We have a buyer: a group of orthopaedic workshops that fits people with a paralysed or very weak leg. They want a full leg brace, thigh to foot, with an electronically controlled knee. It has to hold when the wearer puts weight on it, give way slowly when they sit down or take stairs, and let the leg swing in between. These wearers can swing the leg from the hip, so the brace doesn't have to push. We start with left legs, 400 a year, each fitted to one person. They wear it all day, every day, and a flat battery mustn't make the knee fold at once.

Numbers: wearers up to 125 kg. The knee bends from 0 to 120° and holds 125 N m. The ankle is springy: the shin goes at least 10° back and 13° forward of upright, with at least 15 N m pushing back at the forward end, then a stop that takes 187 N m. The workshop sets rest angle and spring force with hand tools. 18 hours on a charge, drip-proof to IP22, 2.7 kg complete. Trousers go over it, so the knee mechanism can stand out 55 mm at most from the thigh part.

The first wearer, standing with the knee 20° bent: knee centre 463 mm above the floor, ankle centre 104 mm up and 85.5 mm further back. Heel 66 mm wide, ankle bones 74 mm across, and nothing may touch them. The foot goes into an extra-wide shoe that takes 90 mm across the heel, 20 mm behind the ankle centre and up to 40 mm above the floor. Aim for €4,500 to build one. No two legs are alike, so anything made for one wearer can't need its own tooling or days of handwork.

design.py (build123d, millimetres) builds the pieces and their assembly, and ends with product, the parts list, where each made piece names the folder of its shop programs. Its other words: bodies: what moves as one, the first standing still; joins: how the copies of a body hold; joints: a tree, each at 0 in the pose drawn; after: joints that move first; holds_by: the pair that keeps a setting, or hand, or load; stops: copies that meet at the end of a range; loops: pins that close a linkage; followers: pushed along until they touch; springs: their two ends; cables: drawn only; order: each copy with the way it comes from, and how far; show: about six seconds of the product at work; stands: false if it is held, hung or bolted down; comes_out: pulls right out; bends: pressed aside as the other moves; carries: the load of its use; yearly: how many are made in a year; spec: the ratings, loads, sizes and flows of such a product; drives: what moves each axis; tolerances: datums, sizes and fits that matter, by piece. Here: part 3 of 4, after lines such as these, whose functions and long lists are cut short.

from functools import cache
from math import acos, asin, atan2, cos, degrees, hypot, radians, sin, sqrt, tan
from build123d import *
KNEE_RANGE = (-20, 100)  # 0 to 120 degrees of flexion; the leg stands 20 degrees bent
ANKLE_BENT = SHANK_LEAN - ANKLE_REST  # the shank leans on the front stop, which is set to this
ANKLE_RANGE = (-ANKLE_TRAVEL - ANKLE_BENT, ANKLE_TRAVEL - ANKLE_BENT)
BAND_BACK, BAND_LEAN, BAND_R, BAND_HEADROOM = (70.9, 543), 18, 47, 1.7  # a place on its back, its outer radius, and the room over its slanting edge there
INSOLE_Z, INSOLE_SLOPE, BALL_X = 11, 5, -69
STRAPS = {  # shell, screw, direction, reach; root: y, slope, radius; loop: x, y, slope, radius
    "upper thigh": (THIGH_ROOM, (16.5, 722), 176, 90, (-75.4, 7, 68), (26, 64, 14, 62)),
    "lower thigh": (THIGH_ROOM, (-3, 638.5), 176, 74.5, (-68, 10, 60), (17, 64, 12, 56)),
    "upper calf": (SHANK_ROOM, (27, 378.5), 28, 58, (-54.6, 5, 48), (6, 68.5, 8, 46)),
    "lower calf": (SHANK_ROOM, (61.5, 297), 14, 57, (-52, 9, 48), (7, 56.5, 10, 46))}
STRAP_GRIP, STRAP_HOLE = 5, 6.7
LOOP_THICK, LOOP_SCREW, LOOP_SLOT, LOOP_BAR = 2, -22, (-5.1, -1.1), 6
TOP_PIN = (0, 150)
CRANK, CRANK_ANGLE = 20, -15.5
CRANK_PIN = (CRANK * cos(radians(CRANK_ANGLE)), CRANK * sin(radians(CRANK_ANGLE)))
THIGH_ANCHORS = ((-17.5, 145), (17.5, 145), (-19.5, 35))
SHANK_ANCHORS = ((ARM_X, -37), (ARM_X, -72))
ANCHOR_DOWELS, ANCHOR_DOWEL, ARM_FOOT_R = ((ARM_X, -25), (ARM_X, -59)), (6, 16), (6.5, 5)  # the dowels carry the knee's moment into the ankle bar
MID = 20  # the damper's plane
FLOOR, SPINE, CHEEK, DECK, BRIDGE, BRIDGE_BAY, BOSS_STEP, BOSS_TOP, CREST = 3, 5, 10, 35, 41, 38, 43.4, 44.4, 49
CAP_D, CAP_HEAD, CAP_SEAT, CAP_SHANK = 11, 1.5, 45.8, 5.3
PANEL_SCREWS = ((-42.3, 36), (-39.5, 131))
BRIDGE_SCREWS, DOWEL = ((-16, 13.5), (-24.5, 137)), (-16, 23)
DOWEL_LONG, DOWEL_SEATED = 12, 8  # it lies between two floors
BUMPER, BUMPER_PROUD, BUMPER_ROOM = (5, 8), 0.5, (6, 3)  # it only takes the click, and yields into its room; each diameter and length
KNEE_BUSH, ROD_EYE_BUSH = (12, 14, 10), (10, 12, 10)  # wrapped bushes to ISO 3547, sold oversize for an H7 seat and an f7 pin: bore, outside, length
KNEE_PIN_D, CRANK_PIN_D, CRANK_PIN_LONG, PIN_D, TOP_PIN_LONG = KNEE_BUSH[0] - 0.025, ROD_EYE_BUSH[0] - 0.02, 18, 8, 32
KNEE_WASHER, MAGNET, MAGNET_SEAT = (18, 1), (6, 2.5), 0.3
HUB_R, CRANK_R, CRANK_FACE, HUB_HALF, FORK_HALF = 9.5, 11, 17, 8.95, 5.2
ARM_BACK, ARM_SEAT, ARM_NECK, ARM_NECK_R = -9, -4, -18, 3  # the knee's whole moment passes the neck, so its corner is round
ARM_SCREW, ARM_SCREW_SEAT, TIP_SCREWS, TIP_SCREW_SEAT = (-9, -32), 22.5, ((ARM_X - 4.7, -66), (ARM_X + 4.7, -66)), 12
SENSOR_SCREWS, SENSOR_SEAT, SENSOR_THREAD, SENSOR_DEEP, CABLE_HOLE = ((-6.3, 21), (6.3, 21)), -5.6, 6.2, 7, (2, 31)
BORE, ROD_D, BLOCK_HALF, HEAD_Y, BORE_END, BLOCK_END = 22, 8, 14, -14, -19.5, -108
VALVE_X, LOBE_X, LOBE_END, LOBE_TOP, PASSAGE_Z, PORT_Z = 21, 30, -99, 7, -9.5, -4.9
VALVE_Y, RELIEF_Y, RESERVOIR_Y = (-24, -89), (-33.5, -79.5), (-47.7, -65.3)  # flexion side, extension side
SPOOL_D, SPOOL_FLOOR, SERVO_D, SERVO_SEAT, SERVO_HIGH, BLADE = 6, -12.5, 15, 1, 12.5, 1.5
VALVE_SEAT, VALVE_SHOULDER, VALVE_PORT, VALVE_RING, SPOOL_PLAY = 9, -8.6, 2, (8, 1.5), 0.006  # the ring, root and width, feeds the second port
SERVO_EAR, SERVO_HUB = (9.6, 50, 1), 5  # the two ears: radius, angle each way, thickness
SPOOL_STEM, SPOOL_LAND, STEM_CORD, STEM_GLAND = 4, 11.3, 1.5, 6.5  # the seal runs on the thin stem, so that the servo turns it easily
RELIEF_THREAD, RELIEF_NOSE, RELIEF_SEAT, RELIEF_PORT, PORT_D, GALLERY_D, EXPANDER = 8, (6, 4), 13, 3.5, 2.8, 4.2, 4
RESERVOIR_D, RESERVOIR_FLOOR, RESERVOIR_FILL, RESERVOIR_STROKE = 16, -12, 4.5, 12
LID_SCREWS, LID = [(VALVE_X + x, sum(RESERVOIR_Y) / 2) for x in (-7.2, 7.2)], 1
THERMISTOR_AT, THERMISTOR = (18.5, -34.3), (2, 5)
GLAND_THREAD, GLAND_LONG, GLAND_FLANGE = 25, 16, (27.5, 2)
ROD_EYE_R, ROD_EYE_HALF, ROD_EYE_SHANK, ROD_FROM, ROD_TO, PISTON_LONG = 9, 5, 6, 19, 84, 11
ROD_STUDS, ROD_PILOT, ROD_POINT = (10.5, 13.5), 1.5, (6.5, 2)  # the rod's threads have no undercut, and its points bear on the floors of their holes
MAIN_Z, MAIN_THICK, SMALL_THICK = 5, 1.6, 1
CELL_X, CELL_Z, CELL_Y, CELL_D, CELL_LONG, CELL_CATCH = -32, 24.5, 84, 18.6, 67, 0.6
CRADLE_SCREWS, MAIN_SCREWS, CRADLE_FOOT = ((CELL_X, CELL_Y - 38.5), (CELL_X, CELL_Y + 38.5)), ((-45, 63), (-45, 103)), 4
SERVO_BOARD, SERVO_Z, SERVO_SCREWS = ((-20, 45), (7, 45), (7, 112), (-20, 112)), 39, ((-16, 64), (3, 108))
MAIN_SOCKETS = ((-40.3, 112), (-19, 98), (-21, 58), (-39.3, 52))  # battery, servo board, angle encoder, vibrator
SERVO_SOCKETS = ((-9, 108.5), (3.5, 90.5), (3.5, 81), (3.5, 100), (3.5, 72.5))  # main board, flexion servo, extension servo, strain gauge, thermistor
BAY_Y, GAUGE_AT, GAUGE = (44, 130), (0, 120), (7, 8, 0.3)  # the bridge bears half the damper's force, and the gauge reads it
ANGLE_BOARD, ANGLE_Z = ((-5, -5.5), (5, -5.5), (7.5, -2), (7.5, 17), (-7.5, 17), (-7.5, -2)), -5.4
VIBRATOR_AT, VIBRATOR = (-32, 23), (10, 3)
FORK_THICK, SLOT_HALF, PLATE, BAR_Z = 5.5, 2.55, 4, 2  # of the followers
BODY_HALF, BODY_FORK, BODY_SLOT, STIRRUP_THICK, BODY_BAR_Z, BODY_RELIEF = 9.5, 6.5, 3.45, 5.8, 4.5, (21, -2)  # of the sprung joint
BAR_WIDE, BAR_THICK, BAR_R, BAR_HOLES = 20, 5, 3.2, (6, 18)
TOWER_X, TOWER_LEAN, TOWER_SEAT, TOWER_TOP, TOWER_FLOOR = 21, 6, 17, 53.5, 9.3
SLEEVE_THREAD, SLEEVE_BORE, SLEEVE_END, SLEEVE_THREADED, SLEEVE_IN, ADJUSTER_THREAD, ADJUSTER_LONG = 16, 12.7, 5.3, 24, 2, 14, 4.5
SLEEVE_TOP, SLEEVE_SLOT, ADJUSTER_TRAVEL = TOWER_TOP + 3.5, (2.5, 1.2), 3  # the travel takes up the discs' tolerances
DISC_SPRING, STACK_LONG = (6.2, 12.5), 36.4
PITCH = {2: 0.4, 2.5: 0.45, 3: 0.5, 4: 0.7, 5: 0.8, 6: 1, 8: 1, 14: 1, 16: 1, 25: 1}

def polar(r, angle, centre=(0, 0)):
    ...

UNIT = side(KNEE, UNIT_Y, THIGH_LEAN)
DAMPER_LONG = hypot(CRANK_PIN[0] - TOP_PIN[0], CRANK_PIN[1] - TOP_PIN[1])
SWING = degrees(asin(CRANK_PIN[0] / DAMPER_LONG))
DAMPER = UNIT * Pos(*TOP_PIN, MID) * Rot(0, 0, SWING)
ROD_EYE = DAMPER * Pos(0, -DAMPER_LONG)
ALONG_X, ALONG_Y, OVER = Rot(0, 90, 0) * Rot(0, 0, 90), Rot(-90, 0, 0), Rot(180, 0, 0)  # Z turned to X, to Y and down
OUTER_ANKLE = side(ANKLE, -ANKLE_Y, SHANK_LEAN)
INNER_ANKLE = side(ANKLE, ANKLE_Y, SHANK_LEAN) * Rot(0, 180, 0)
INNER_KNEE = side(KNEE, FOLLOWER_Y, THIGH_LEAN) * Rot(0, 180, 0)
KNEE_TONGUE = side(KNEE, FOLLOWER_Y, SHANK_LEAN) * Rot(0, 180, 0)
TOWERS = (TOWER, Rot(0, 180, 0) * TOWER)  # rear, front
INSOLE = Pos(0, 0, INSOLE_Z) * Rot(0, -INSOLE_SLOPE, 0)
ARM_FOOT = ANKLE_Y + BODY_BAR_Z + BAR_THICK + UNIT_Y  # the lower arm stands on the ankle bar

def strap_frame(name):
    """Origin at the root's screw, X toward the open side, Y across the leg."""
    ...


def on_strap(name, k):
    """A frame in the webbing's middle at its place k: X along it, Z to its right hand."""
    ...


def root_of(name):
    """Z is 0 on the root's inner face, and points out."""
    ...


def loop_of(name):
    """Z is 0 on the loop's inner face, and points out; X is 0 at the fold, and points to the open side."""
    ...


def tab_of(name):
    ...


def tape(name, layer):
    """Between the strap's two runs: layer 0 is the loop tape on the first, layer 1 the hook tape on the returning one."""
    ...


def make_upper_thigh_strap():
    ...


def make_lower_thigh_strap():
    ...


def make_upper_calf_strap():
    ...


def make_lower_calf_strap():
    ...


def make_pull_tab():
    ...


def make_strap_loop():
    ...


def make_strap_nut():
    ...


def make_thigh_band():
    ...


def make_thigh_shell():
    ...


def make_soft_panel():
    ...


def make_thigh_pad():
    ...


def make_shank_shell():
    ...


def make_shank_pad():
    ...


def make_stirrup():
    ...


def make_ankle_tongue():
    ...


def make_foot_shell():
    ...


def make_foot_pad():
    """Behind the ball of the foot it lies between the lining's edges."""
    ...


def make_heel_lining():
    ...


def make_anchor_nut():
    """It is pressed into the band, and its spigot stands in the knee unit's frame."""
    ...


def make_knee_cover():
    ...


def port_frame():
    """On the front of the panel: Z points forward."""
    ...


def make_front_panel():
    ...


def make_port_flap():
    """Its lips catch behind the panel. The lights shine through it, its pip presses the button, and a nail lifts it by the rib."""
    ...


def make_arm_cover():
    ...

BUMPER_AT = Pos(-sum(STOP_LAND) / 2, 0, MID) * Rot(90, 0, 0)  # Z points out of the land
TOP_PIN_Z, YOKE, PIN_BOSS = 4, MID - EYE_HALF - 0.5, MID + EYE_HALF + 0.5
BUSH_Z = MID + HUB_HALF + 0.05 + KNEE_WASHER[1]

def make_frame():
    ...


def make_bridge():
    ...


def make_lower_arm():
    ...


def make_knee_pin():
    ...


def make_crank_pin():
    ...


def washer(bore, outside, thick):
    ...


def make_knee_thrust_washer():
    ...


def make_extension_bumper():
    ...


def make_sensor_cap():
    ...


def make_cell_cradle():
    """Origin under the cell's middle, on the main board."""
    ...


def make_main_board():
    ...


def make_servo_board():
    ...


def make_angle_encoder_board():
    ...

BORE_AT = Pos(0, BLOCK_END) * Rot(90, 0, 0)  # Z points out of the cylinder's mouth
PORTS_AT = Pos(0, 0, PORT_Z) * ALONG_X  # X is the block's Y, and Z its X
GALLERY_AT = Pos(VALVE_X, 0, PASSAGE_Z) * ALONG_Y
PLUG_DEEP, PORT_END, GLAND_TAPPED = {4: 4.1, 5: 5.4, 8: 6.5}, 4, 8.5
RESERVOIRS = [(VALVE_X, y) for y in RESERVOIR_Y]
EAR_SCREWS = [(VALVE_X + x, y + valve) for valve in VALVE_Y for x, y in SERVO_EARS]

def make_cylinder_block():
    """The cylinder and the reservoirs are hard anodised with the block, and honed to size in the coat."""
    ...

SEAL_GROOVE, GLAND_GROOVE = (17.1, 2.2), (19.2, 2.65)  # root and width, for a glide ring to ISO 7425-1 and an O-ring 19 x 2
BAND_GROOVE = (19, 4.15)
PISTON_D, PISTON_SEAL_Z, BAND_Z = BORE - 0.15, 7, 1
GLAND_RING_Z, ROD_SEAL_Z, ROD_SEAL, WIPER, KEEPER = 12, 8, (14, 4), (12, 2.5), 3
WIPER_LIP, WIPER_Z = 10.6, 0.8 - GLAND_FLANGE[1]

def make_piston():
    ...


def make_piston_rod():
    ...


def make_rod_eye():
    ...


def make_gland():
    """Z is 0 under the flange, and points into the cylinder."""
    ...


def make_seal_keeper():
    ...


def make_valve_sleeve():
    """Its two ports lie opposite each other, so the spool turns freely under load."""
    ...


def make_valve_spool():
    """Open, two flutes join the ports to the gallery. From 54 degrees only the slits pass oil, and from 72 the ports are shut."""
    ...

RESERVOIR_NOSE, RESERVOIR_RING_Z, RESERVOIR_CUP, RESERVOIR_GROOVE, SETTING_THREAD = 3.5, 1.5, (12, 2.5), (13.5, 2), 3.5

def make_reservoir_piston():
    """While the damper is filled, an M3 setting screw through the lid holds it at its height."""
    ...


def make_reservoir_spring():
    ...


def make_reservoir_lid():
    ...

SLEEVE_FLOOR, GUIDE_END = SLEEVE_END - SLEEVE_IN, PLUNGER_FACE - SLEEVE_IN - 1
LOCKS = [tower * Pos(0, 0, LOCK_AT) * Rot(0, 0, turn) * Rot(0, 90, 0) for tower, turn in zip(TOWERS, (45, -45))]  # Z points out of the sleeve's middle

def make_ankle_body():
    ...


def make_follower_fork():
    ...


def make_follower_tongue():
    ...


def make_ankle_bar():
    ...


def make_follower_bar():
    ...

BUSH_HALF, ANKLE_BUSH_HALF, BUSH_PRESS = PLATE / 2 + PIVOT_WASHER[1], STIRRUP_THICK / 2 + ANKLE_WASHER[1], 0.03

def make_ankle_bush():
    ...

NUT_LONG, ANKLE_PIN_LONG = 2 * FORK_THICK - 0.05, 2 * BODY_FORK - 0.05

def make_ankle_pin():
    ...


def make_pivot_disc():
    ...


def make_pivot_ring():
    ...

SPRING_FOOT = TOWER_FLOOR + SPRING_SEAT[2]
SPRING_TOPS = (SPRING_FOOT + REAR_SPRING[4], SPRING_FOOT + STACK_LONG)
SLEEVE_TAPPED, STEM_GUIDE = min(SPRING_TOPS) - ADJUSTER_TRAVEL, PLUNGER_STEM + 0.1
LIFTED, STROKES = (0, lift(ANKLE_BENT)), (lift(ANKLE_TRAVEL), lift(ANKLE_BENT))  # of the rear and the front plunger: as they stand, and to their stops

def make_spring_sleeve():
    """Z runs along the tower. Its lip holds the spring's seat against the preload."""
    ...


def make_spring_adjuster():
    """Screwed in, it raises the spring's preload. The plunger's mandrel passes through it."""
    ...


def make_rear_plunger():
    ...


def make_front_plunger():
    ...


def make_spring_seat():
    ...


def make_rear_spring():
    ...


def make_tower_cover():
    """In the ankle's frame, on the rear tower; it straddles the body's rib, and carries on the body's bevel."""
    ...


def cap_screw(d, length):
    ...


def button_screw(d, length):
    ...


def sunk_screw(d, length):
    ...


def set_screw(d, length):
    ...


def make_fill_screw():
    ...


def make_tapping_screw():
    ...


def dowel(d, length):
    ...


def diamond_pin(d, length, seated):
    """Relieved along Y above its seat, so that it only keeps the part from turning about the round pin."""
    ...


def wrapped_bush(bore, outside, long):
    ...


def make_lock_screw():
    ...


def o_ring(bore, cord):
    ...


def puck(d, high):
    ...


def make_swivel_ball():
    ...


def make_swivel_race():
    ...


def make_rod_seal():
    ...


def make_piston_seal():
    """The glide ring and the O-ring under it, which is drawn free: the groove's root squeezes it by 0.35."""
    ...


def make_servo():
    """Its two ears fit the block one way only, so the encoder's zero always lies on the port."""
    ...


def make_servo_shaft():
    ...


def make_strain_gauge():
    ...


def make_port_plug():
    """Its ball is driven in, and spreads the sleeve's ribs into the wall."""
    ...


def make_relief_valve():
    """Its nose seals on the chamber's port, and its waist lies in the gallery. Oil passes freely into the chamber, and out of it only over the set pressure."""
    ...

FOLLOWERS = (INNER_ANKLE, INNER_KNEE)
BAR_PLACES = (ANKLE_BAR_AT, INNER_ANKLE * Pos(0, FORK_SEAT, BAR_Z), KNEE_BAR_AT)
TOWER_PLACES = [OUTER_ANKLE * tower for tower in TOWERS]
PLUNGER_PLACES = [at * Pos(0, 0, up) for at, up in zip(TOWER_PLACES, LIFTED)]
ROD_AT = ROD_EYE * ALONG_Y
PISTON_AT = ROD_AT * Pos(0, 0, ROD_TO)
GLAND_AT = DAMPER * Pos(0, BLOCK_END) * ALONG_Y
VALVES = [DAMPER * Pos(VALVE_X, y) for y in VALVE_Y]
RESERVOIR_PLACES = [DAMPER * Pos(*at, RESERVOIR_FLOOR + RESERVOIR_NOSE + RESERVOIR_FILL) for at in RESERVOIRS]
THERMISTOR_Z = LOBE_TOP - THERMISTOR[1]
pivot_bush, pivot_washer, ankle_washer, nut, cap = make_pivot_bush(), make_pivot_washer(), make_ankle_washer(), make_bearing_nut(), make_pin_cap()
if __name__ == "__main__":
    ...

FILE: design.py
    fork, anchor, strap_nut, loop, tab = make_follower_fork(), make_anchor_nut(), make_strap_nut(), make_strap_loop(), make_pull_tab()
    sleeve, tower_cover, adjuster, spring_seat, lock_screw = make_spring_sleeve(), make_tower_cover(), make_spring_adjuster(), make_spring_seat(), make_lock_screw()
    spool, servo, shaft, relief, knee_washer, knee_bush = make_valve_spool(), make_servo(), make_servo_shaft(), make_relief_valve(), make_knee_thrust_washer(), wrapped_bush(*KNEE_BUSH)
    valve_sleeve, reservoir_piston, reservoir_spring, reservoir_ring = make_valve_sleeve(), make_reservoir_piston(), make_reservoir_spring(), o_ring(13, 1.5)
    bar_screw, strap_screw, bridge_screw, tapping_screw = sunk_screw(4, 10), button_screw(5, 6), button_screw(4, 12), make_tapping_screw()
    thigh_screw, shank_screw, tip_screw, short_screw = cap_screw(5, 50), cap_screw(5, 16), button_screw(2.5, 16), button_screw(2.5, 6)
    cradle_screw, board_screw, servo_screw, port_plug, spool_ring = button_screw(2.5, 10), cap_screw(2, 4), cap_screw(2, 5), make_port_plug(), o_ring(SPOOL_STEM, STEM_CORD)
    assembly = Compound(children=[
        Location() * make_foot_shell(),  # Foot shell-1
        INSOLE * make_foot_pad(),  # Foot pad-1
        INSOLE * make_heel_lining(),  # Heel lining-1
        INSOLE * make_stirrup(),  # Stirrup-1
        OUTER_ANKLE * make_ankle_bush(),  # Ankle bush-1
        *[OUTER_ANKLE * Pos(0, 0, z) * ankle_washer for z in (-ANKLE_BUSH_HALF, STIRRUP_THICK / 2)],  # Ankle washer
        INSOLE * make_ankle_tongue(),  # Ankle tongue-1
        KNEE_TONGUE * make_follower_tongue(),  # Follower tongue-1
        *[at * pivot_bush for at in FOLLOWERS],  # Pivot bush
        *[at * Pos(0, 0, z) * pivot_washer for at in FOLLOWERS for z in (-BUSH_HALF, PLATE / 2)],  # Pivot washer
        OUTER_ANKLE * make_ankle_body(),  # Ankle body-1
        *[at * fork for at in FOLLOWERS],  # Follower fork
        *[at * Pos(0, 0, -FORK_THICK) * nut for at in FOLLOWERS],  # Bearing nut
        OUTER_ANKLE * Pos(0, 0, -BODY_FORK) * make_ankle_pin(),  # Ankle pin-1
        OUTER_ANKLE * Pos(0, 0, BODY_FORK) * make_pivot_disc(),  # Pivot disc-1
        OUTER_ANKLE * Pos(0, 0, BODY_FORK) * make_pivot_ring(),  # Pivot ring-1
        PLUNGER_PLACES[0] * make_rear_plunger(),  # Rear plunger-1
        PLUNGER_PLACES[1] * make_front_plunger(),  # Front plunger-1
        *[at * Pos(0, 0, TOWER_FLOOR) * spring_seat for at in PLUNGER_PLACES],  # Spring seat
        *[at * sleeve for at in TOWER_PLACES],  # Spring sleeve
        PLUNGER_PLACES[0] * Pos(0, 0, SPRING_FOOT) * make_rear_spring(),  # Rear spring-1
        PLUNGER_PLACES[1] * Pos(0, 0, SPRING_FOOT) * washer(*DISC_SPRING, STACK_LONG - LIFTED[1]),  # Front disc springs-1
        *[OUTER_ANKLE * Rot(0, turn, 0) * tower_cover for turn in (0, 180)],  # Tower cover
        *[at * Pos(0, 0, top + ADJUSTER_LONG) * adjuster for at, top in zip(TOWER_PLACES, SPRING_TOPS)],  # Spring adjuster
        *[OUTER_ANKLE * at * Pos(0, 0, SLEEVE_THREAD / 2) * lock_screw for at in LOCKS],  # Lock screw
        BAR_PLACES[0] * make_ankle_bar(),  # Ankle bar-1
        BAR_PLACES[1] * make_follower_bar(),  # Follower bar-1
        UNIT * make_thigh_band(),  # Thigh band-1
        *[at * Pos(0, y, BAR_THICK) * bar_screw for at in BAR_PLACES for y in BAR_HOLES],  # Joint screw
        OUTER_ANKLE * Pos(0, 0, BODY_HALF + 0.5) * bar_screw,  # Joint screw-7
        Location() * make_shank_shell(),  # Shank shell-1
        Location() * make_shank_pad(),  # Shank pad-1
        Location() * make_thigh_shell(),  # Thigh shell-1
        Location() * make_soft_panel(),  # Soft panel-1
        Location() * make_thigh_pad(),  # Thigh pad-1
        strap_frame("upper thigh") * make_upper_thigh_strap(),  # Upper thigh strap-1
        strap_frame("lower thigh") * make_lower_thigh_strap(),  # Lower thigh strap-1
        strap_frame("upper calf") * make_upper_calf_strap(),  # Upper calf strap-1
        strap_frame("lower calf") * make_lower_calf_strap(),  # Lower calf strap-1
        strap_frame("upper thigh") * tape("upper thigh", 0),  # Upper thigh loop tape-1
        strap_frame("upper thigh") * tape("upper thigh", 1),  # Upper thigh hook tape-1
        strap_frame("lower thigh") * tape("lower thigh", 0),  # Lower thigh loop tape-1
        strap_frame("lower thigh") * tape("lower thigh", 1),  # Lower thigh hook tape-1
        strap_frame("upper calf") * tape("upper calf", 0),  # Upper calf loop tape-1
        strap_frame("upper calf") * tape("upper calf", 1),  # Upper calf hook tape-1
        strap_frame("lower calf") * tape("lower calf", 0),  # Lower calf loop tape-1
        strap_frame("lower calf") * tape("lower calf", 1),  # Lower calf hook tape-1
        *[tab_of(name) * tab for name in STRAPS],  # Pull tab
        *[loop_of(name) * loop for name in STRAPS],  # Strap loop
        *[at * strap_nut for name in STRAPS for at in (root_of(name), loop_of(name) * Pos(LOOP_SCREW, 0, LOOP_THICK - STRAP_GRIP))],  # Strap nut
        *[at * strap_screw for name in STRAPS for at in (root_of(name) * Pos(0, 0, STRAP_GRIP), loop_of(name) * Pos(LOOP_SCREW, 0, LOOP_THICK))],  # Strap screw
        *[UNIT * Pos(*at) * anchor for at in THIGH_ANCHORS],  # Anchor nut
        UNIT * Pos(*ANCHOR_DOWELS[0], ARM_FOOT - BAR_THICK) * dowel(*ANCHOR_DOWEL),  # Anchor dowel-1
        UNIT * Pos(*ANCHOR_DOWELS[1], ARM_FOOT - BAR_THICK) * diamond_pin(*ANCHOR_DOWEL, BAR_THICK),  # Anchor diamond pin-1
        UNIT * make_frame(),  # Frame-1
        UNIT * make_bridge(),  # Bridge-1
        UNIT * make_lower_arm(),  # Lower arm-1
        UNIT * make_knee_pin(),  # Knee pin-1
        UNIT * Pos(0, 0, MAGNET_SEAT - MAGNET[1]) * puck(*MAGNET),  # Angle magnet-1
        *[UNIT * Pos(0, 0, z) * knee_bush for z in (0, BUSH_Z)],  # Knee bush
        *[UNIT * Pos(0, 0, z) * knee_washer for z in (CHEEK, BUSH_Z - KNEE_WASHER[1])],  # Knee thrust washer
        UNIT * Pos(*CRANK_PIN, MID - HUB_HALF - 0.3) * make_crank_pin(),  # Crank pin-1
        UNIT * Pos(*TOP_PIN, TOP_PIN_Z) * dowel(PIN_D, TOP_PIN_LONG),  # Top pin-1
        UNIT * Pos(*DOWEL, DECK - DOWEL_SEATED) * diamond_pin(4, DOWEL_LONG, DOWEL_SEATED),  # Bridge dowel-1
        *[UNIT * Pos(*at, BRIDGE) * bridge_screw for at in BRIDGE_SCREWS],  # Bridge screw
        UNIT * BUMPER_AT * Pos(0, 0, BUMPER_PROUD - BUMPER[1]) * make_extension_bumper(),  # Extension bumper-1
        DAMPER * make_cylinder_block(),  # Cylinder block-1
        DAMPER * make_swivel_race(),  # Spherical bearing race-1
        DAMPER * make_swivel_ball(),  # Spherical bearing ball-1
        ROD_EYE * make_rod_eye(),  # Rod eye-1
        ROD_EYE * Pos(0, 0, -ROD_EYE_HALF) * wrapped_bush(*ROD_EYE_BUSH),  # Rod eye bush-1
        ROD_AT * Pos(0, 0, ROD_FROM) * make_piston_rod(),  # Piston rod-1
        PISTON_AT * make_piston(),  # Piston-1
        PISTON_AT * Pos(0, 0, BAND_Z + 0.07) * washer(BAND_GROOVE[0], BORE - 0.04, 4),  # Guide band-1
        PISTON_AT * Pos(0, 0, PISTON_SEAL_Z + 0.1) * make_piston_seal(),  # Piston seal-1
        GLAND_AT * make_gland(),  # Gland-1
        GLAND_AT * Pos(0, 0, GLAND_RING_Z + GLAND_GROOVE[1] / 2) * o_ring(19, 2),  # Gland O-ring-1
        GLAND_AT * Pos(0, 0, ROD_SEAL_Z) * make_rod_seal(),  # Rod seal-1
        GLAND_AT * Pos(0, 0, GLAND_LONG - KEEPER) * make_seal_keeper(),  # Seal keeper-1
        GLAND_AT * Pos(0, 0, WIPER_Z) * washer(ROD_D, *WIPER),  # Rod wiper-1
        *[at * Pos(0, 0, VALVE_SHOULDER) * valve_sleeve for at in VALVES],  # Valve sleeve
        *[at * Pos(0, 0, SPOOL_FLOOR) * spool for at in VALVES],  # Valve spool
        *[at * Pos(0, 0, SERVO_SEAT - STEM_CORD / 2 - 0.4) * spool_ring for at in VALVES],  # Spool O-ring
        *[at * Pos(0, 0, SERVO_SEAT) * servo for at in VALVES],  # Valve servo
        *[at * Pos(0, 0, SERVO_SEAT) * shaft for at in VALVES],  # Valve servo shaft
        *[DAMPER * Pos(*at, LOBE_TOP + SERVO_EAR[2]) * servo_screw for at in EAR_SCREWS],  # Servo screw
        *[DAMPER * PORTS_AT * Pos(y, 0, RELIEF_SEAT) * relief for y in RELIEF_Y],  # Relief valve
        *[DAMPER * PORTS_AT * Pos(y, 0, LOBE_X - PLUG_DEEP[EXPANDER]) * port_plug for y in VALVE_Y],  # Port plug
        DAMPER * GALLERY_AT * Pos(0, 0, HEAD_Y) * set_screw(5, 4),  # Gallery plug-1
        DAMPER * GALLERY_AT * Pos(0, 0, LOBE_END) * OVER * make_fill_screw(),  # Fill screw-1
        DAMPER * Pos(*THERMISTOR_AT, THERMISTOR_Z) * puck(*THERMISTOR),  # Thermistor-1
        *[at * reservoir_piston for at in RESERVOIR_PLACES],  # Reservoir piston
        *[at * Pos(0, 0, RESERVOIR_RING_Z + 1) * reservoir_ring for at in RESERVOIR_PLACES],  # Reservoir O-ring
        *[at * Pos(0, 0, RESERVOIR_CUP[1]) * reservoir_spring for at in RESERVOIR_PLACES],  # Reservoir spring
        DAMPER * Pos(0, 0, BLOCK_HALF) * make_reservoir_lid(),  # Reservoir lid-1
        *[DAMPER * Pos(*at, BLOCK_HALF + LID) * short_screw for at in LID_SCREWS],  # Small screw
        *[UNIT * Pos(*at, MAIN_Z + MAIN_THICK) * short_screw for at in MAIN_SCREWS],  # Small screw
        UNIT * Pos(0, 0, MAIN_Z) * make_main_board(),  # Main board-1
        UNIT * Pos(0, 0, SERVO_Z) * make_servo_board(),  # Servo board-1
        *[UNIT * Pos(*at, SERVO_Z + SMALL_THICK) * board_screw for at in SERVO_SCREWS],  # Servo board screw
        UNIT * Pos(*GAUGE_AT, BRIDGE_BAY) * make_strain_gauge(),  # Strain gauge-1
        UNIT * Pos(0, 0, ANGLE_Z) * make_angle_encoder_board(),  # Angle encoder board-1
        UNIT * make_sensor_cap(),  # Sensor cap-1
        UNIT * Pos(CELL_X, CELL_Y, MAIN_Z + MAIN_THICK) * make_cell_cradle(),  # Cell cradle-1
        *[UNIT * Pos(*at, MAIN_Z + MAIN_THICK + CRADLE_FOOT) * cradle_screw for at in CRADLE_SCREWS],  # Medium screw
        *[UNIT * Pos(*at, SENSOR_SEAT) * OVER * cradle_screw for at in SENSOR_SCREWS],  # Medium screw
        UNIT * Pos(CELL_X, CELL_Y - CELL_LONG / 2, CELL_Z) * ALONG_Y * puck(CELL_D, CELL_LONG),  # Battery-1
        UNIT * Pos(*VIBRATOR_AT, FLOOR - 1) * puck(*VIBRATOR),  # Vibrator-1
        UNIT * make_knee_cover(),  # Knee cover-1
        UNIT * make_front_panel(),  # Front panel-1
        UNIT * port_frame() * make_port_flap(),  # Port flap-1
        *[UNIT * Pos(*at, 0) * OVER * tapping_screw for at in PANEL_SCREWS],  # Panel screw
        *[at * cap for at in (INNER_ANKLE * Pos(0, 0, FORK_THICK), INNER_KNEE * Pos(0, 0, FORK_THICK), UNIT * Pos(0, 0, CAP_SEAT), UNIT * Pos(*TOP_PIN, CAP_SEAT))],  # Pin cap
        *[UNIT * Pos(*at, BRIDGE) * thigh_screw for at in THIGH_ANCHORS],  # Thigh mounting screw
        *[UNIT * Pos(*at, ARM_SEAT) * shank_screw for at in SHANK_ANCHORS],  # Shank mounting screw
        UNIT * make_arm_cover(),  # Arm cover-1
        UNIT * Pos(*ARM_SCREW, ARM_SCREW_SEAT) * button_screw(4, 16),  # Arm cover screw-1
        *[UNIT * Pos(*at, TIP_SCREW_SEAT) * tip_screw for at in TIP_SCREWS],  # Arm tip screw
    ])


# ---- Product


def point(at, *xyz):
    return [round(v, 3) for v in (at * Pos(*xyz)).position]


def way(at, *xyz):
    return [round(v, 5) for v in ((at * Pos(*(xyz or (0, 0, 1)))).position - at.position).normalized()]


def copies(name, *numbers):
    return [f"{name}-{n}" for n in numbers or (1,)]


def made(name, material, finish, **more):
    return {name: {"folder": name.lower().replace(" ", "_"), "material": material, "finish": finish, **more}}


def bought(name, what, finish=None, material=None, grams=None, **more):
    return {name: {"bought": what, **{k: v for k, v in (("finish", finish), ("material", material), ("grams", grams)) if v}, **more}}


def thread(male, d, at, z0, z1, place=(0, 0)):
    return {"male": male, "d": d, "pitch": PITCH[d], "from": point(at, *place, z0), "to": point(at, *place, z1)}


def put(what, at=None, travel=30, towards=(0, 0, 1), **more):
    """A step of the order: it comes from that way of a frame."""
    return {"put": [what] if isinstance(what, str) else what, **({"from": way(at, *towards), "travel": travel} if at else {}), **more}


def group(name, *steps):
    return {"group": name, "steps": list(steps)}


def lead(d, finish, *stops):
    return {"d": d, "finish": finish, "through": [[body, point(at, *xyz), way(at, *heading)] for body, at, xyz, heading in stops]}


def stroke_at(knee):
    """How far the damper is pushed in, and swung, from the pose as drawn."""
    x, y = polar(CRANK, CRANK_ANGLE + knee)
    long = hypot(x, TOP_PIN[1] - y)
    return DAMPER_LONG - long, degrees(asin(x / long)) - SWING


def pose(seconds, ankle, knee, flexion, extension):
    """A step of the show. The reservoirs take the oil that the rod displaces."""
    taken = round(stroke_at(knee)[0] * (ROD_D / RESERVOIR_D) ** 2 / len(RESERVOIRS), 1)
    return {"move": {"ankle": ankle, "knee": knee, "flexion valve": flexion, "extension valve": extension, **dict.fromkeys(RESERVOIR_NAMES, taken)}, "seconds": seconds}


HERE, BACK, UP, DOWN = Location(), (0, 0, -1), (0, 1, 0), (0, -1, 0)
CARBON, DARK_PAD, WEBBING, ALUMINIUM = "#33312c plastic", "#15141a fabric", "#3a3a3a fabric", "aluminium 7075-T6"
TITANIUM = "titanium grade 2"
STAINLESS, HARD_STAINLESS, ALLOY_STEEL = "stainless steel 303", "stainless steel 420", "alloy steel 42CrMo4"
BRIGHT, SATIN, BLACK = "stainless steel", "#cfd1d3 nickel-plated steel", "blackened steel"
STRAP_NAMES = [f"{name.capitalize()} strap" for name in STRAPS]
TAPES = [(f"{name.capitalize()} loop tape", f"{name.capitalize()} hook tape") for name in STRAPS]
TOWER_NAMES, RESERVOIR_NAMES = ("rear", "front"), ("upper reservoir", "lower reservoir")
PLUNGERS, ANKLE_SPRINGS = ("Rear plunger-1", "Front plunger-1"), ("Rear spring-1", "Front disc springs-1")
KNEE_HOLLOW = ("Upper calf strap-1", "Pull tab-3", *(f"{name}-1" for name in TAPES[2]))
SERVO = "flat gear motor 15 x 12.5 with two ears and a slotted hub, 3 V 0.3 W, spur gearbox 112:1, with absolute magnetic encoder, PWM output"
SWIVEL, WRAPPED = "maintenance-free spherical plain bearing GE8 C, PTFE-lined, 8 x 16 x 8", "mild steel strip with sintered bronze and PTFE lining"
BACKED_OFF = round(360 * (STROKES[0] - STROKES[1]) / PITCH[SLEEVE_THREAD])  # turns of a spring unit, in degrees, that move its stop to the end of the range
UNSCREWED = round(360 * (TOWER_SEAT - SLEEVE_END + 1) / PITCH[SLEEVE_THREAD])
SWINGS = [stroke_at(k)[1] for k in range(KNEE_RANGE[0], KNEE_RANGE[1] + 1)]
PLUG_Z, SERVO_PLUG_Z = MAIN_Z + MAIN_THICK + 1.6, SERVO_Z + SMALL_THICK + 1.6


def strap_steps(k, name):
    root, loop = root_of(name), loop_of(name)
    return [put(f"Strap nut-{2 * k + 2}", loop, 28, BACK), put(f"Strap loop-{k + 1}", loop, 15), put(f"Strap screw-{2 * k + 2}", loop, 15),
            *(put(f"{cloth}-1", in_place="threaded") for cloth in (STRAP_NAMES[k], *TAPES[k])), put(f"Pull tab-{k + 1}", strap_frame(name) * on_strap(name, -2), 10, BACK),
            put(f"Strap nut-{2 * k + 1}", root, 15, BACK), put(f"Strap screw-{2 * k + 1}", root, 15)]


def laid_in(inward):
    """The way out of the foot shell: up out of the bed, in from the wall, and up."""
    return [[round(v, 2) for v in (Rot(0, -INSOLE_SLOPE, 0) * Pos(*move)).position] for move in ((0, 0, 6.5), (0, 12 * inward, 0), (0, 0, 110))]


def bush_steps(k):
    at = FOLLOWERS[k - 1]
    return [put(f"Pivot bush-{k}", at, 12), put(f"Pivot washer-{2 * k - 1}", at, 8, BACK), put(f"Pivot washer-{2 * k}", at, 8)]


def valve_steps(k):
    return [put(f"Valve spool-{k}", DAMPER, 35), put(f"Spool O-ring-{k}", DAMPER, 15), put([f"Valve servo-{k}", f"Valve servo shaft-{k}"], DAMPER, 25),
            put(copies("Servo screw", 2 * k - 1, 2 * k), DAMPER, 12)]


def reservoir_steps(k):
    return [group(f"reservoir {k}", put(f"Reservoir piston-{k}"), put(f"Reservoir O-ring-{k}", in_place="opened")), put(f"@reservoir {k}", DAMPER, 30), put(f"Reservoir spring-{k}", DAMPER, 30)]


def tower_steps(k):
    at, name = TOWER_PLACES[k - 1], TOWER_NAMES[k - 1].capitalize()
    inside = (f"Spring seat-{k}", ANKLE_SPRINGS[k - 1], f"Spring adjuster-{k}")
    unit = group(f"{name} unit", put(f"Spring sleeve-{k}"), put(PLUNGERS[k - 1], at, 60, BACK), *(put(copy, at, 70) for copy in inside))
    return [put(f"Tower cover-{k}", at, 45), unit, put(f"@{name} unit", at, 70), put(f"Lock screw-{k}", OUTER_ANKLE * LOCKS[k - 1], 8)]


def rod_threads(male, z, way, stud, at=HERE):
    return thread(male, ROD_D, at, z + way * (stud - ROD_POINT[1]), z + way * ROD_PILOT / (2 if male else 1))


product = {
    "name": "C-Brace knee-ankle-foot orthosis, a worn leg exoskeleton with a microprocessor-controlled hydraulic knee",
    "yearly": 400,
    "pieces": {
        **made("Foot shell", "PETG", CARBON), **made("Shank shell", "PETG", CARBON), **made("Thigh shell", "PETG", CARBON),
        **made("Soft panel", "fabric", "#3c3c3c fabric"),
        **made("Foot pad", "foam", DARK_PAD), **made("Heel lining", "foam", DARK_PAD), **made("Shank pad", "foam", DARK_PAD), **made("Thigh pad", "foam", DARK_PAD),
        **{k: v for name in STRAP_NAMES for k, v in made(name, "fabric", WEBBING).items()},
        **made("Pull tab", "fabric", "#d8101e fabric"), **made("Strap loop", ALUMINIUM, "#1c1d1d anodised aluminium"), **made("Strap nut", STAINLESS, BRIGHT),
        **made("Anchor nut", STAINLESS, BRIGHT), **made("Thigh band", ALUMINIUM, "#1c1d1d anodised aluminium"), **made("Ankle tongue", TITANIUM, "titanium"),
        **made("Stirrup", HARD_STAINLESS, BRIGHT), **made("Follower tongue", TITANIUM, "titanium"), **made("Follower fork", TITANIUM, "titanium"),
        **made("Ankle bar", ALLOY_STEEL, "#17161c paint"), **made("Follower bar", TITANIUM, "#17161c paint"),
        **made("Ankle body", ALLOY_STEEL, SATIN, threads=[thread(False, SLEEVE_THREAD, at, TOWER_SEAT, SLEEVE_FLOOR) for at in TOWERS]),
        **made("Pivot bush", "phosphor bronze", "bronze"), **made("Pivot washer", "acetal (POM)", "white plastic"),  # washers are picked by thickness to set the side play
        **made("Ankle bush", "phosphor bronze", "bronze"), **made("Ankle washer", "acetal (POM)", "white plastic"),
        **made("Bearing nut", ALLOY_STEEL, SATIN, threads=[thread(False, 4, HERE, NUT_LONG, 1)]), **made("Ankle pin", ALLOY_STEEL, SATIN, threads=[thread(False, 4, HERE, ANKLE_PIN_LONG, 1.5)]),
        **made("Pivot disc", "aluminium 6061-T6", "aluminium"), **made("Pivot ring", "aluminium 6061-T6", "#e0101a anodised aluminium"),
        **made("Rear plunger", HARD_STAINLESS, BRIGHT), **made("Front plunger", HARD_STAINLESS, BRIGHT), **made("Spring seat", HARD_STAINLESS, BRIGHT),
        **made("Rear spring", "spring steel", BLACK), **made("Tower cover", "ASA", "#3b3b3b plastic"),
        **made("Spring sleeve", ALLOY_STEEL, SATIN, threads=[thread(True, SLEEVE_THREAD, HERE, SLEEVE_END, SLEEVE_THREADED), thread(False, ADJUSTER_THREAD, HERE, SLEEVE_TOP, SLEEVE_TAPPED)]),
        **made("Spring adjuster", ALLOY_STEEL, SATIN, threads=[thread(True, ADJUSTER_THREAD, HERE, -ADJUSTER_LONG, 0)]),
        **made("Frame", ALUMINIUM, "#55524d anodised aluminium"),
        **made("Bridge", ALUMINIUM, "#55524d anodised aluminium", threads=[thread(False, 4, HERE, BOSS_TOP, BOSS_TOP - 4, at) for at in ((0, 0), TOP_PIN)]),
        **made("Lower arm", ALUMINIUM, "#1c1d1d anodised aluminium"), **made("Arm cover", "PC-ABS", "#1e1e1b plastic"),
        **made("Knee cover", "PC-ABS", "#756d64 plastic"), **made("Front panel", "PC-ABS", "#1f2222 plastic"), **made("Port flap", "TPU", "#2c2e2e rubber"),  # the flap is smoked and translucent
        **made("Pin cap", STAINLESS, BRIGHT, threads=[thread(True, 4, HERE, -CAP_SHANK, -1.1)]),
        **made("Knee pin", "bearing steel 100Cr6", "steel"), **made("Crank pin", "bearing steel 100Cr6", BLACK),
        **made("Knee thrust washer", "phosphor bronze", "bronze"), **made("Extension bumper", "TPU", "#c9a23a rubber"),
        **made("Cylinder block", ALUMINIUM, "#6b6a62 anodised aluminium", threads=[thread(False, GLAND_THREAD, BORE_AT, 0, -GLAND_TAPPED)]),
        **made("Piston", ALUMINIUM, "aluminium", threads=[rod_threads(False, 0, 1, ROD_STUDS[1])]),
        **made("Piston rod", ALLOY_STEEL, "chrome", threads=[rod_threads(True, 0, -1, ROD_STUDS[0]), rod_threads(True, ROD_TO - ROD_FROM, 1, ROD_STUDS[1])]),
        **made("Rod eye", ALLOY_STEEL, BLACK, threads=[rod_threads(False, ROD_FROM, -1, ROD_STUDS[0], ALONG_Y)]),
        **made("Gland", "phosphor bronze", "bronze", threads=[thread(True, GLAND_THREAD, HERE, 8, 2)]), **made("Seal keeper", "phosphor bronze", "bronze"),
        **made("Valve sleeve", HARD_STAINLESS, BRIGHT), **made("Valve spool", HARD_STAINLESS, BRIGHT), **made("Reservoir piston", ALUMINIUM, "#6b6a62 anodised aluminium"),
        **made("Reservoir spring", "spring steel", "steel"), **made("Reservoir lid", "stainless steel 304", BRIGHT),
        **made("Main board", "FR4", "green"), **made("Servo board", "FR4", "green"), **made("Angle encoder board", "FR4", "green"),
        **made("Sensor cap", "ASA", "#1f2222 plastic"), **made("Cell cradle", "PETG", "black plastic"),
        **{k: v for pair in TAPES for name, kind in zip(pair, ("loop", "hook")) for k, v in bought(name, f"sew-on {kind} tape 38 wide, cut to length", WEBBING, "fabric", 1.3).items()},
        **bought("Front disc springs", "44 disc springs EN 16983 A 12.5, 12.5 x 6.2 x 0.7, stacked in 22 packs of two, free length 37.4", BLACK, "spring steel", 22.4),
        **bought("Lock screw", "set screw with brass tip M3 x 4, socket 1.5", BLACK, "steel, with a brass tip", 0.15, threads=[thread(True, 3, HERE, 0.7, 4)]),
        **bought("Knee bush", "wrapped composite bush 12 x 14 x 10, ISO 3547", "tin-plated steel", WRAPPED, 3.1),
        **bought("Spherical bearing race", SWIVEL, "steel", "bearing steel 100Cr6", 4), **bought("Spherical bearing ball", SWIVEL, "steel", "bearing steel 100Cr6", 4),
        **bought("Rod eye bush", "wrapped composite bush 10 x 12 x 10, ISO 3547", "tin-plated steel", WRAPPED, 2.6),
        **bought("Top pin", "hardened dowel pin 8 m6 x 32, steel, ISO 8734", "ground steel", "hardened steel, 60 HRC", 12.6),
        **bought("Bridge dowel", "hardened diamond locating pin 4 m6 x 12, steel", "ground steel", "hardened steel, 60 HRC", 1.1),
        **bought("Anchor dowel", "hardened dowel pin 6 m6 x 16, steel, ISO 8734", "ground steel", "hardened steel, 60 HRC", 3.5),
        **bought("Anchor diamond pin", "hardened diamond locating pin 6 m6 x 16, steel", "ground steel", "hardened steel, 60 HRC", 3.1),
        **bought("Angle magnet", "neodymium magnet 6 x 2.5, diametrically magnetised", "nickel", "NdFeB", 0.5),
        **bought("Piston seal", "double-acting piston seal 22 x 17.1 x 2.2, PTFE glide ring on an NBR energiser, 400 bar", "#3d8f86 plastic", "PTFE", 0.5, flexible=True),
        **bought("Gland O-ring", "ORING 19x2", material="rubber NBR 90 Shore A"),
        **bought("Spool O-ring", "ORING 4x1.5", material="rubber NBR"), **bought("Reservoir O-ring", "ORING 13x1.5", material="rubber NBR"),
        **bought("Guide band", "split piston guide band 22 x 19 x 4", "#7a5a3a plastic", "PTFE", 0.8, flexible=True),
        **bought("Rod seal", "hydraulic rod seal 8 x 14 x 4, polyurethane u-cup, 400 bar", "blue", "polyurethane 93 shore a", 0.4),
        **bought("Rod wiper", "snap-in rod wiper seal 8 x 12 x 2.5", "black rubber", "rubber NBR", 0.2),
        **bought("Valve servo", SERVO, "steel", "steel and plastics", 7), **bought("Valve servo shaft", SERVO, "steel", "stainless steel", 0.3),
        **bought("Relief valve", "screw-in shock and anti-cavitation valve cartridge M8 x 1 with seals: relieves at 260 bar, free flow back from 0.1 bar, rated 400 bar", BRIGHT,
                 "stainless steel", 3.5, threads=[thread(True, RELIEF_THREAD, HERE, LOBE_X - RELIEF_SEAT - 5.5, LOBE_X - RELIEF_SEAT)]),
        **bought("Gallery plug", "ISO4026 M5x4"),
        **bought("Fill screw", "screw plug M5 x 4, head 8, socket 2.5, with an NBR ring under its head", BRIGHT, "stainless steel", 1.5, threads=[thread(True, 5, HERE, 0, -4)]),
        **bought("Strain gauge", "full-bridge foil strain gauge 1 kohm, 7 x 8, with lead and plug", "#c98a2b plastic", "polyimide", 0.1),
        **bought("Thermistor", "NTC thermistor probe 10 kohm, 2 x 5, with lead and plug", "black plastic", "epoxy", 0.1),
        **bought("Port plug", "ball expander sealing plug 4 x 4, 350 bar", BRIGHT, "stainless steel", 0.3),
        **bought("Battery", "lithium-ion 18650 pack 3.6 V 2.2 Ah, with protection circuit, thermistor and lead", "blue plastic", "lithium-ion cell", 48),
        **bought("Vibrator", "coin vibration motor 10 x 3, 3 V 0.2 W, with lead", "steel", "steel", 1),
        **bought("Joint screw", "ISO10642 M4x10", BRIGHT), **bought("Strap screw", "ISO7380 M5x6", BLACK), **bought("Bridge screw", "ISO7380 M4x12", BRIGHT),

        **bought("Thigh mounting screw", "ISO4762 M5x50", BRIGHT), **bought("Shank mounting screw", "ISO4762 M5x16", BRIGHT),
        **bought("Small screw", "ISO7380 M2.5x6", BRIGHT), **bought("Medium screw", "ISO7380 M2.5x10", BRIGHT), **bought("Arm tip screw", "ISO7380 M2.5x16", BLACK),
        **bought("Arm cover screw", "ISO7380 M4x16", BLACK), **bought("Servo board screw", "ISO4762 M2x4", BRIGHT), **bought("Panel screw", "TAPPING 2.2x9.5", BRIGHT),
        **bought("Servo screw", "ISO4762 M2x5", BRIGHT),
    },
    "bodies": {
        "foot": ["Foot shell-1", "Foot pad-1", "Heel lining-1", "Stirrup-1", "Ankle bush-1", "Ankle tongue-1", "Pivot bush-1", *copies("Ankle washer", 1, 2), *copies("Pivot washer", 1, 2)],
        "shank": ["Ankle body-1", "Follower fork-1", "Ankle pin-1", "Bearing nut-1", "Pivot disc-1", "Pivot ring-1", "Pin cap-1", *copies("Joint screw", 1, 2, 3, 4, 7),
                  *(c for name in ("Tower cover", "Lock screw", "Knee thrust washer", "Shank mounting screw", "Arm tip screw") for c in copies(name, 1, 2)),
                  "Ankle bar-1", "Follower bar-1", "Shank shell-1", "Shank pad-1", *(f"{name}-1" for name in (*STRAP_NAMES[2:], *TAPES[2], *TAPES[3])), *copies("Pull tab", 3, 4),
                  *copies("Strap loop", 3, 4), *copies("Strap nut", 5, 6, 7, 8), *copies("Strap screw", 5, 6, 7, 8), "Anchor dowel-1", "Anchor diamond pin-1", "Follower tongue-1",
                  "Pivot bush-2", *copies("Pivot washer", 3, 4), "Lower arm-1", "Knee pin-1", "Angle magnet-1", "Crank pin-1", "Arm cover-1", "Arm cover screw-1"],
        **{f"{name} unit": [f"Spring sleeve-{k}", f"Spring adjuster-{k}", ANKLE_SPRINGS[k - 1]] for k, name in enumerate(TOWER_NAMES, 1)},
        **{f"{name} plunger": [PLUNGERS[k - 1], f"Spring seat-{k}"] for k, name in enumerate(TOWER_NAMES, 1)},
        "thigh": ["Thigh shell-1", "Soft panel-1", "Thigh pad-1", *(f"{name}-1" for name in (*STRAP_NAMES[:2], *TAPES[0], *TAPES[1])), *copies("Strap nut", 1, 2, 3, 4),
                  *copies("Strap screw", 1, 2, 3, 4), *(c for name in ("Pull tab", "Strap loop", "Knee bush", "Bridge screw", "Servo board screw", "Panel screw") for c in copies(name, 1, 2)),
                  *copies("Anchor nut", 1, 2, 3), *copies("Thigh mounting screw", 1, 2, 3), "Thigh band-1", "Follower fork-2", "Bearing nut-2", *copies("Joint screw", 5, 6),
                  *copies("Pin cap", 2, 3, 4), "Frame-1", "Bridge-1", "Top pin-1", "Bridge dowel-1", "Extension bumper-1", "Spherical bearing ball-1", "Main board-1",
                  "Servo board-1", "Strain gauge-1", "Angle encoder board-1", "Sensor cap-1", "Cell cradle-1", "Battery-1", "Vibrator-1", *copies("Small screw", 3, 4),
                  *copies("Medium screw", 1, 2, 3, 4), "Knee cover-1", "Front panel-1", "Port flap-1"],
        "cylinder": ["Cylinder block-1", "Spherical bearing race-1", "Gland-1", "Gland O-ring-1", "Rod seal-1", "Seal keeper-1", "Rod wiper-1", "Reservoir lid-1", "Gallery plug-1",
                     "Fill screw-1", "Thermistor-1", *copies("Servo screw", 1, 2, 3, 4),
                     *(c for name in ("Valve sleeve", "Valve servo", "Spool O-ring", "Relief valve", "Port plug", "Reservoir spring", "Small screw") for c in copies(name, 1, 2))],
        "rod": ["Piston rod-1", "Piston-1", "Guide band-1", "Piston seal-1", "Rod eye-1", "Rod eye bush-1"],
        "flexion spool": ["Valve spool-1", "Valve servo shaft-1"],
        "extension spool": ["Valve spool-2", "Valve servo shaft-2"],
        **{name: [f"Reservoir piston-{k}", f"Reservoir O-ring-{k}"] for k, name in enumerate(RESERVOIR_NAMES, 1)},
    },
    # Metal threads have thread lock (a nylon patch on the adjusters and next to the plastic covers); the gallery plug has a sealing grade. It is not listed
    "joins": [
        *([a, b, "glue"] for a, b in (
            ("Foot pad-1", "Foot shell-1"), ("Heel lining-1", "Foot shell-1"), ("Stirrup-1", "Foot shell-1"), ("Ankle tongue-1", "Foot shell-1"), ("Shank pad-1", "Shank shell-1"),
            ("Ankle bar-1", "Shank shell-1"), ("Follower bar-1", "Shank shell-1"), ("Follower tongue-1", "Shank shell-1"), ("Thigh pad-1", "Thigh shell-1"), ("Soft panel-1", "Thigh shell-1"),
            ("Thigh band-1", "Thigh shell-1"), *((cover, "Ankle body-1") for cover in copies("Tower cover", 1, 2)),
            ("Strain gauge-1", "Bridge-1"), ("Thermistor-1", "Cylinder block-1"), ("Angle magnet-1", "Knee pin-1"), ("Angle encoder board-1", "Sensor cap-1"), ("Vibrator-1", "Frame-1"),
            ("Extension bumper-1", "Frame-1"), ("Pivot ring-1", "Ankle body-1"))),
        *([a, b, "press"] for a, b in (
            ("Ankle bush-1", "Stirrup-1"), ("Pivot bush-1", "Ankle tongue-1"), ("Pivot bush-2", "Follower tongue-1"), ("Knee pin-1", "Lower arm-1"), ("Crank pin-1", "Lower arm-1"),
            ("Knee bush-1", "Frame-1"), ("Knee bush-2", "Bridge-1"), ("Top pin-1", "Frame-1"), ("Bridge dowel-1", "Frame-1"), ("Rod eye bush-1", "Rod eye-1"),
            ("Spherical bearing race-1", "Cylinder block-1"), ("Seal keeper-1", "Gland-1"), ("Port plug-1", "Cylinder block-1"), ("Port plug-2", "Cylinder block-1"),
            ("Anchor dowel-1", "Ankle bar-1"), ("Anchor diamond pin-1", "Ankle bar-1"), *((nut, "Thigh band-1") for nut in copies("Anchor nut", 1, 2, 3)),
            *((sleeve, "Cylinder block-1") for sleeve in copies("Valve sleeve", 1, 2)), *zip(copies("Spring seat", 1, 2), PLUNGERS))),
        ["Battery-1", "Cell cradle-1", "snap"], ["Port flap-1", "Front panel-1", "snap"],
        *([copy, f"{name}-1", "sew"] for k, name in enumerate(STRAP_NAMES) for copy in (f"Pull tab-{k + 1}", *(f"{cloth}-1" for cloth in TAPES[k]))),
    ],
    "joints": [
        # As it is set, the ankle goes from 11.5 degrees back to 15 forward of upright. With the front unit screwed out it goes on to 28.5.
        {"name": "ankle", "type": "hinge", "on": "foot", "moves": "shank", "at": point(OUTER_ANKLE, 0, 0, 0), "axis": [0, -1, 0], "range": list(ANKLE_RANGE),
         "after": {"front unit": BACKED_OFF}, "holds_by": [PLUNGERS[1], "Stirrup-1"]},
        *({"name": f"{name} unit", "type": "screw", "pitch": PITCH[SLEEVE_THREAD], "on": "shank", "moves": f"{name} unit", "at": point(at, 0, 0, TOWER_SEAT), "axis": way(at),
           "range": [-360 * SLEEVE_IN / PITCH[SLEEVE_THREAD], UNSCREWED], "after": {"ankle": -ANKLE_BENT}, "comes_out": True, "holds_by": [f"Lock screw-{k}", f"Spring sleeve-{k}"]}
          for k, (name, at) in enumerate(zip(TOWER_NAMES, TOWER_PLACES), 1)),
        *({"name": f"{name} plunger", "type": "slide", "on": f"{name} unit", "moves": f"{name} plunger", "at": point(at, 0, 0, TOWER_FLOOR), "axis": way(at),
           "range": [round(-up, 2), round(stroke - up, 2)]} for name, at, up, stroke in zip(TOWER_NAMES, TOWER_PLACES, LIFTED, STROKES)),
        # The relief valves hold the damper's force to 9.9 kN: the knee bears 125 N m up to 90 degrees of flexion, and yields sooner beyond
        {"name": "knee", "type": "hinge", "on": "shank", "moves": "thigh", "at": point(UNIT, 0, 0, MID), "axis": [0, 1, 0], "range": list(KNEE_RANGE), "holds_by": "load"},
        {"name": "damper swing", "type": "hinge", "on": "thigh", "moves": "cylinder", "at": point(DAMPER, 0, 0, 0), "axis": [0, -1, 0],
         "range": [round(min(SWINGS) - 0.05, 2), round(max(SWINGS) + 0.05, 2)]},
        {"name": "damper stroke", "type": "slide", "on": "cylinder", "moves": "rod", "at": point(GLAND_AT, 0, 0, 0), "axis": way(GLAND_AT),
         "range": [round(stroke_at(KNEE_RANGE[0])[0] - 0.05, 2), round(stroke_at(KNEE_RANGE[1])[0] + 0.05, 2)]},
        {"name": "flexion valve", "type": "hinge", "on": "cylinder", "moves": "flexion spool", "at": point(VALVES[0], 0, 0, 0), "axis": [0, -1, 0], "range": [0, 90]},
        {"name": "extension valve", "type": "hinge", "on": "cylinder", "moves": "extension spool", "at": point(VALVES[1], 0, 0, 0), "axis": [0, -1, 0], "range": [0, 90]},
        *({"name": name, "type": "slide", "on": "cylinder", "moves": name, "at": point(at, 0, 0, 0), "axis": [0, -1, 0],
           "range": [-RESERVOIR_FILL, RESERVOIR_STROKE - RESERVOIR_FILL], "holds_by": "load"} for name, at in zip(RESERVOIR_NAMES, RESERVOIR_PLACES)),
    ],
    "loops": [{"between": ["rod", "shank"], "at": point(ROD_EYE, 0, 0, 0), "axis": [0, 1, 0]}],
    "stops": [
        *({"joint": "knee", "at": at, "between": ["Lower arm-1", "Frame-1"]} for at in KNEE_RANGE),
        *({"joint": "ankle", "at": at, "between": [copy, "Stirrup-1"]} for at, copy in zip(ANKLE_RANGE, PLUNGERS)),
        *({"joint": f"{name} plunger", "at": round(stroke - up, 2), "between": [PLUNGERS[k - 1], f"Spring sleeve-{k}"]}
          for k, (name, up, stroke) in enumerate(zip(TOWER_NAMES, LIFTED, STROKES), 1)),
        *({"joint": name, "at": at, "between": [f"Reservoir piston-{k}", piece]}
          for k, name in enumerate(RESERVOIR_NAMES, 1) for at, piece in ((-RESERVOIR_FILL, "Cylinder block-1"), (RESERVOIR_STROKE - RESERVOIR_FILL, "Reservoir lid-1"))),
    ],
    # With no leg in it, the thigh shell presses the upper calf strap aside in the last degrees of flexion, and the strap the soft edge of the pad.
    "bends": [*([cloth, "Thigh shell-1"] for cloth in KNEE_HOLLOW), *(["Thigh pad-1", cloth] for cloth in KNEE_HOLLOW), ["Extension bumper-1", "Lower arm-1"]],
    "followers": [{"joint": f"{name} plunger", "between": [copy, "Stirrup-1"], "toward": -1} for name, copy in zip(TOWER_NAMES, PLUNGERS)],
    "springs": [
        *({"copy": copy, "from": [f"{name} plunger", point(seat, 0, 0, SPRING_FOOT)], "to": [f"{name} unit", point(at, 0, 0, top)]}
          for copy, name, seat, at, top in zip(ANKLE_SPRINGS, TOWER_NAMES, PLUNGER_PLACES, TOWER_PLACES, SPRING_TOPS)),
        *({"copy": f"Reservoir spring-{k}", "from": [name, point(at, 0, 0, RESERVOIR_CUP[1])], "to": ["cylinder", point(DAMPER, *place, BLOCK_HALF)]}
          for k, (name, at, place) in enumerate(zip(RESERVOIR_NAMES, RESERVOIR_PLACES, RESERVOIRS), 1)),
    ],
    # No motor moves the knee or the ankle; the servos set the two valves.
    "drives": [{"joint": joint, "by": [f"Valve servo-{k}", f"Valve servo shaft-{k}"], "rated": 0.02, "peak": 0.03, "speed": 600}
               for k, joint in ((1, "flexion valve"), (2, "extension valve"))],
    # Rails: 5 V 0.5 A from the USB-C socket to the charger, and past it to the loads, which then draw nothing from the battery;
    # 3.6 V 0.75 A from the battery, through a 1 A fuse and the power switch Q4, to the servos' bridges, vibrator, beeper and both regulators;
    # 3.1 V 0.05 A from a regulator on the main board to the logic and the angle board, and 3.0 V 0.025 A from one on the servo board to its logic, the servos' encoders and the sensors.
    # The button turns the brace on. When it is held, or after a day at rest, the controller sets the valves to their safe place and lets Q4 go: under 0.05 mA then flow.
    # Battery: lead 1 to J2 of the main board. Vibrator: switched by Q1, lead 2 to J5. Angle encoder: I2C, lead 3 from J4 to the angle board.
    # Servo board: supply, standby, four PWM lines, two valve angles and I2C in lead 4 from J3. Servos and their absolute encoders: the two bridges of the TB6612, leads 5 and 6.
    # Strain gauge (the damper's force) and thermistor (the oil): the ADS1115 on the servo board, leads 7 and 8.
    # There is no stop button: on a fault the watchdog restarts the controller, which turns the valves to their safe place. If battery or fuse fail,
    # a 0.47 F capacitor on the servo board holds the 3.6 V rail up with 0.7 J, to throttle the flexion valve (0.04 J) and to sound the beeper.
    "cables": [
        lead(1.6, "red plastic", ("thigh", UNIT, (CELL_X, CELL_Y + CELL_LONG / 2, CELL_Z + 1), UP), ("thigh", UNIT, (-36.5, 127.5, 17), (-0.4, 0, -1)),
             ("thigh", UNIT, (MAIN_SOCKETS[0][0], MAIN_SOCKETS[0][1] + 2, PLUG_Z), DOWN)),
        lead(1, "blue plastic", ("thigh", UNIT, (VIBRATOR_AT[0] - 2.5, VIBRATOR_AT[1] + 4.3, 4), (-0.4, 1, 0)), ("thigh", UNIT, (-37.5, 39, 7.3), (-0.1, 1, 0.25)),
             ("thigh", UNIT, (MAIN_SOCKETS[3][0], MAIN_SOCKETS[3][1] - 2, PLUG_Z), UP)),
        lead(1.4, "grey plastic", ("thigh", UNIT, (MAIN_SOCKETS[2][0], MAIN_SOCKETS[2][1] - 2, PLUG_Z), DOWN), ("thigh", UNIT, (-17, 43.5, PLUG_Z), (1, -0.9, 0)), ("thigh", UNIT, (-4, 37.5, 4.8), (1, -0.3, -0.2)),
             ("thigh", UNIT, (2, 31, 1.5), (0.1, -1, -0.8)), ("thigh", UNIT, (0.5, 23, ANGLE_Z + 2.5), DOWN), ("thigh", UNIT, (0, 16.5, ANGLE_Z + 2.5), DOWN)),
        lead(2, "black plastic", ("thigh", UNIT, (*MAIN_SOCKETS[1], PLUG_Z), (0, 0, 1)), ("thigh", UNIT, (-17, 111, 22), (0, 1, 0.4)),
             ("thigh", UNIT, (-16, 124, 35.5), (0, 0, 1)), ("thigh", UNIT, (SERVO_SOCKETS[0][0] - 3, SERVO_SOCKETS[0][1] + 2, SERVO_PLUG_Z), (0.3, -1, 0))),
        lead(1.2, "black plastic", ("cylinder", DAMPER, (VALVE_X, VALVE_Y[0], SERVO_SEAT + SERVO_HIGH), (0, 0, 1)), ("cylinder", DAMPER, (VALVE_X - 1, VALVE_Y[0] - 8, 19.5), DOWN),
             ("thigh", UNIT, (SERVO_SOCKETS[1][0] + 2, SERVO_SOCKETS[1][1], SERVO_PLUG_Z), (-1, 0, 0))),
        lead(1.2, "black plastic", ("cylinder", DAMPER, (VALVE_X - 3, VALVE_Y[1] - 3, SERVO_SEAT + SERVO_HIGH), (0, 0, 1)), ("cylinder", DAMPER, (VALVE_X - 3, VALVE_Y[1] + 5, 19), UP),
             ("thigh", UNIT, (SERVO_SOCKETS[2][0] + 2, SERVO_SOCKETS[2][1], SERVO_PLUG_Z), (-1, 0, 0))),
        lead(1, "white plastic", ("thigh", UNIT, (GAUGE_AT[0] + GAUGE[0] / 2, GAUGE_AT[1], BRIDGE_BAY + 0.6), (1, -0.3, 0.2)), ("thigh", UNIT, (10, 109, SERVO_PLUG_Z), DOWN),
             ("thigh", UNIT, (SERVO_SOCKETS[3][0] + 2, SERVO_SOCKETS[3][1], SERVO_PLUG_Z), (-1, 0, 0))),
        lead(1, "white plastic", ("cylinder", DAMPER, (*THERMISTOR_AT, LOBE_TOP), (0, 0, 1)), ("cylinder", DAMPER, (THERMISTOR_AT[0] - 1, THERMISTOR_AT[1] - 8, 18), DOWN),
             ("thigh", UNIT, (SERVO_SOCKETS[4][0] + 2, SERVO_SOCKETS[4][1], SERVO_PLUG_Z), (-1, 0, 0))),
    ],
    # With the reservoirs' pistons held at their height, the damper is filled with oil under vacuum through the fill screw's hole; the oil is not drawn
    "order": [
        put("Foot shell-1"),
        put("Stirrup-1", path=laid_in(1)), put("Ankle tongue-1", path=laid_in(-1)), put("Heel lining-1", INSOLE, 110, (-1, 0, 0.1)), put("Foot pad-1", INSOLE, 250, (-1, 0, 0.06)),
        put("Ankle bush-1", OUTER_ANKLE, 12), put("Ankle washer-1", OUTER_ANKLE, 8, BACK), put("Ankle washer-2", OUTER_ANKLE, 8), *bush_steps(1),
        put("Ankle body-1", OUTER_ANKLE, 50, UP), put("Ankle pin-1", OUTER_ANKLE, 20, BACK), put("Pivot disc-1", OUTER_ANKLE, 10), put("Pivot ring-1", OUTER_ANKLE, 10),
        put("Joint screw-7", OUTER_ANKLE, 20), *tower_steps(1), *tower_steps(2),
        put("Follower fork-1", INNER_ANKLE, 50, UP), put("Bearing nut-1", INNER_ANKLE, 20, BACK), put("Pin cap-1", INNER_ANKLE, 15),
        group("shank", put("Shank shell-1"), put("Ankle bar-1", path=[[0, 22, 0], [170, 0, 0]]), put(["Anchor dowel-1", "Anchor diamond pin-1"], UNIT, 20),
              put("Follower bar-1", INNER_ANKLE, 90, DOWN), group("knee tongue", put("Follower tongue-1"), *bush_steps(2)), put("@knee tongue", KNEE_TONGUE, 60, UP),
              *strap_steps(2, "upper calf"), *strap_steps(3, "lower calf"), put("Shank pad-1", OUTER_ANKLE, 320, UP)),
        put("@shank", OUTER_ANKLE, 60, UP), put(copies("Joint screw", 1, 2), OUTER_ANKLE, 20), put(copies("Joint screw", 3, 4), INNER_ANKLE, 20),
        put("Follower fork-2", INNER_KNEE, 50, UP), put("Bearing nut-2", INNER_KNEE, 20, BACK), put("Pin cap-2", INNER_KNEE, 15),
        group("thigh", put("Thigh shell-1"), put("Soft panel-1", HERE, 30, (-1, 0, 0)), put("Thigh band-1", Rot(0, BAND_LEAN, 0), 140, BACK), put(copies("Anchor nut", 1, 2, 3), UNIT, 25, BACK),
              *strap_steps(0, "upper thigh"), *strap_steps(1, "lower thigh"), put("Thigh pad-1", UNIT, 320, UP)),
        put("@thigh", INNER_KNEE, 60, UP), put(copies("Joint screw", 5, 6), INNER_KNEE, 20),
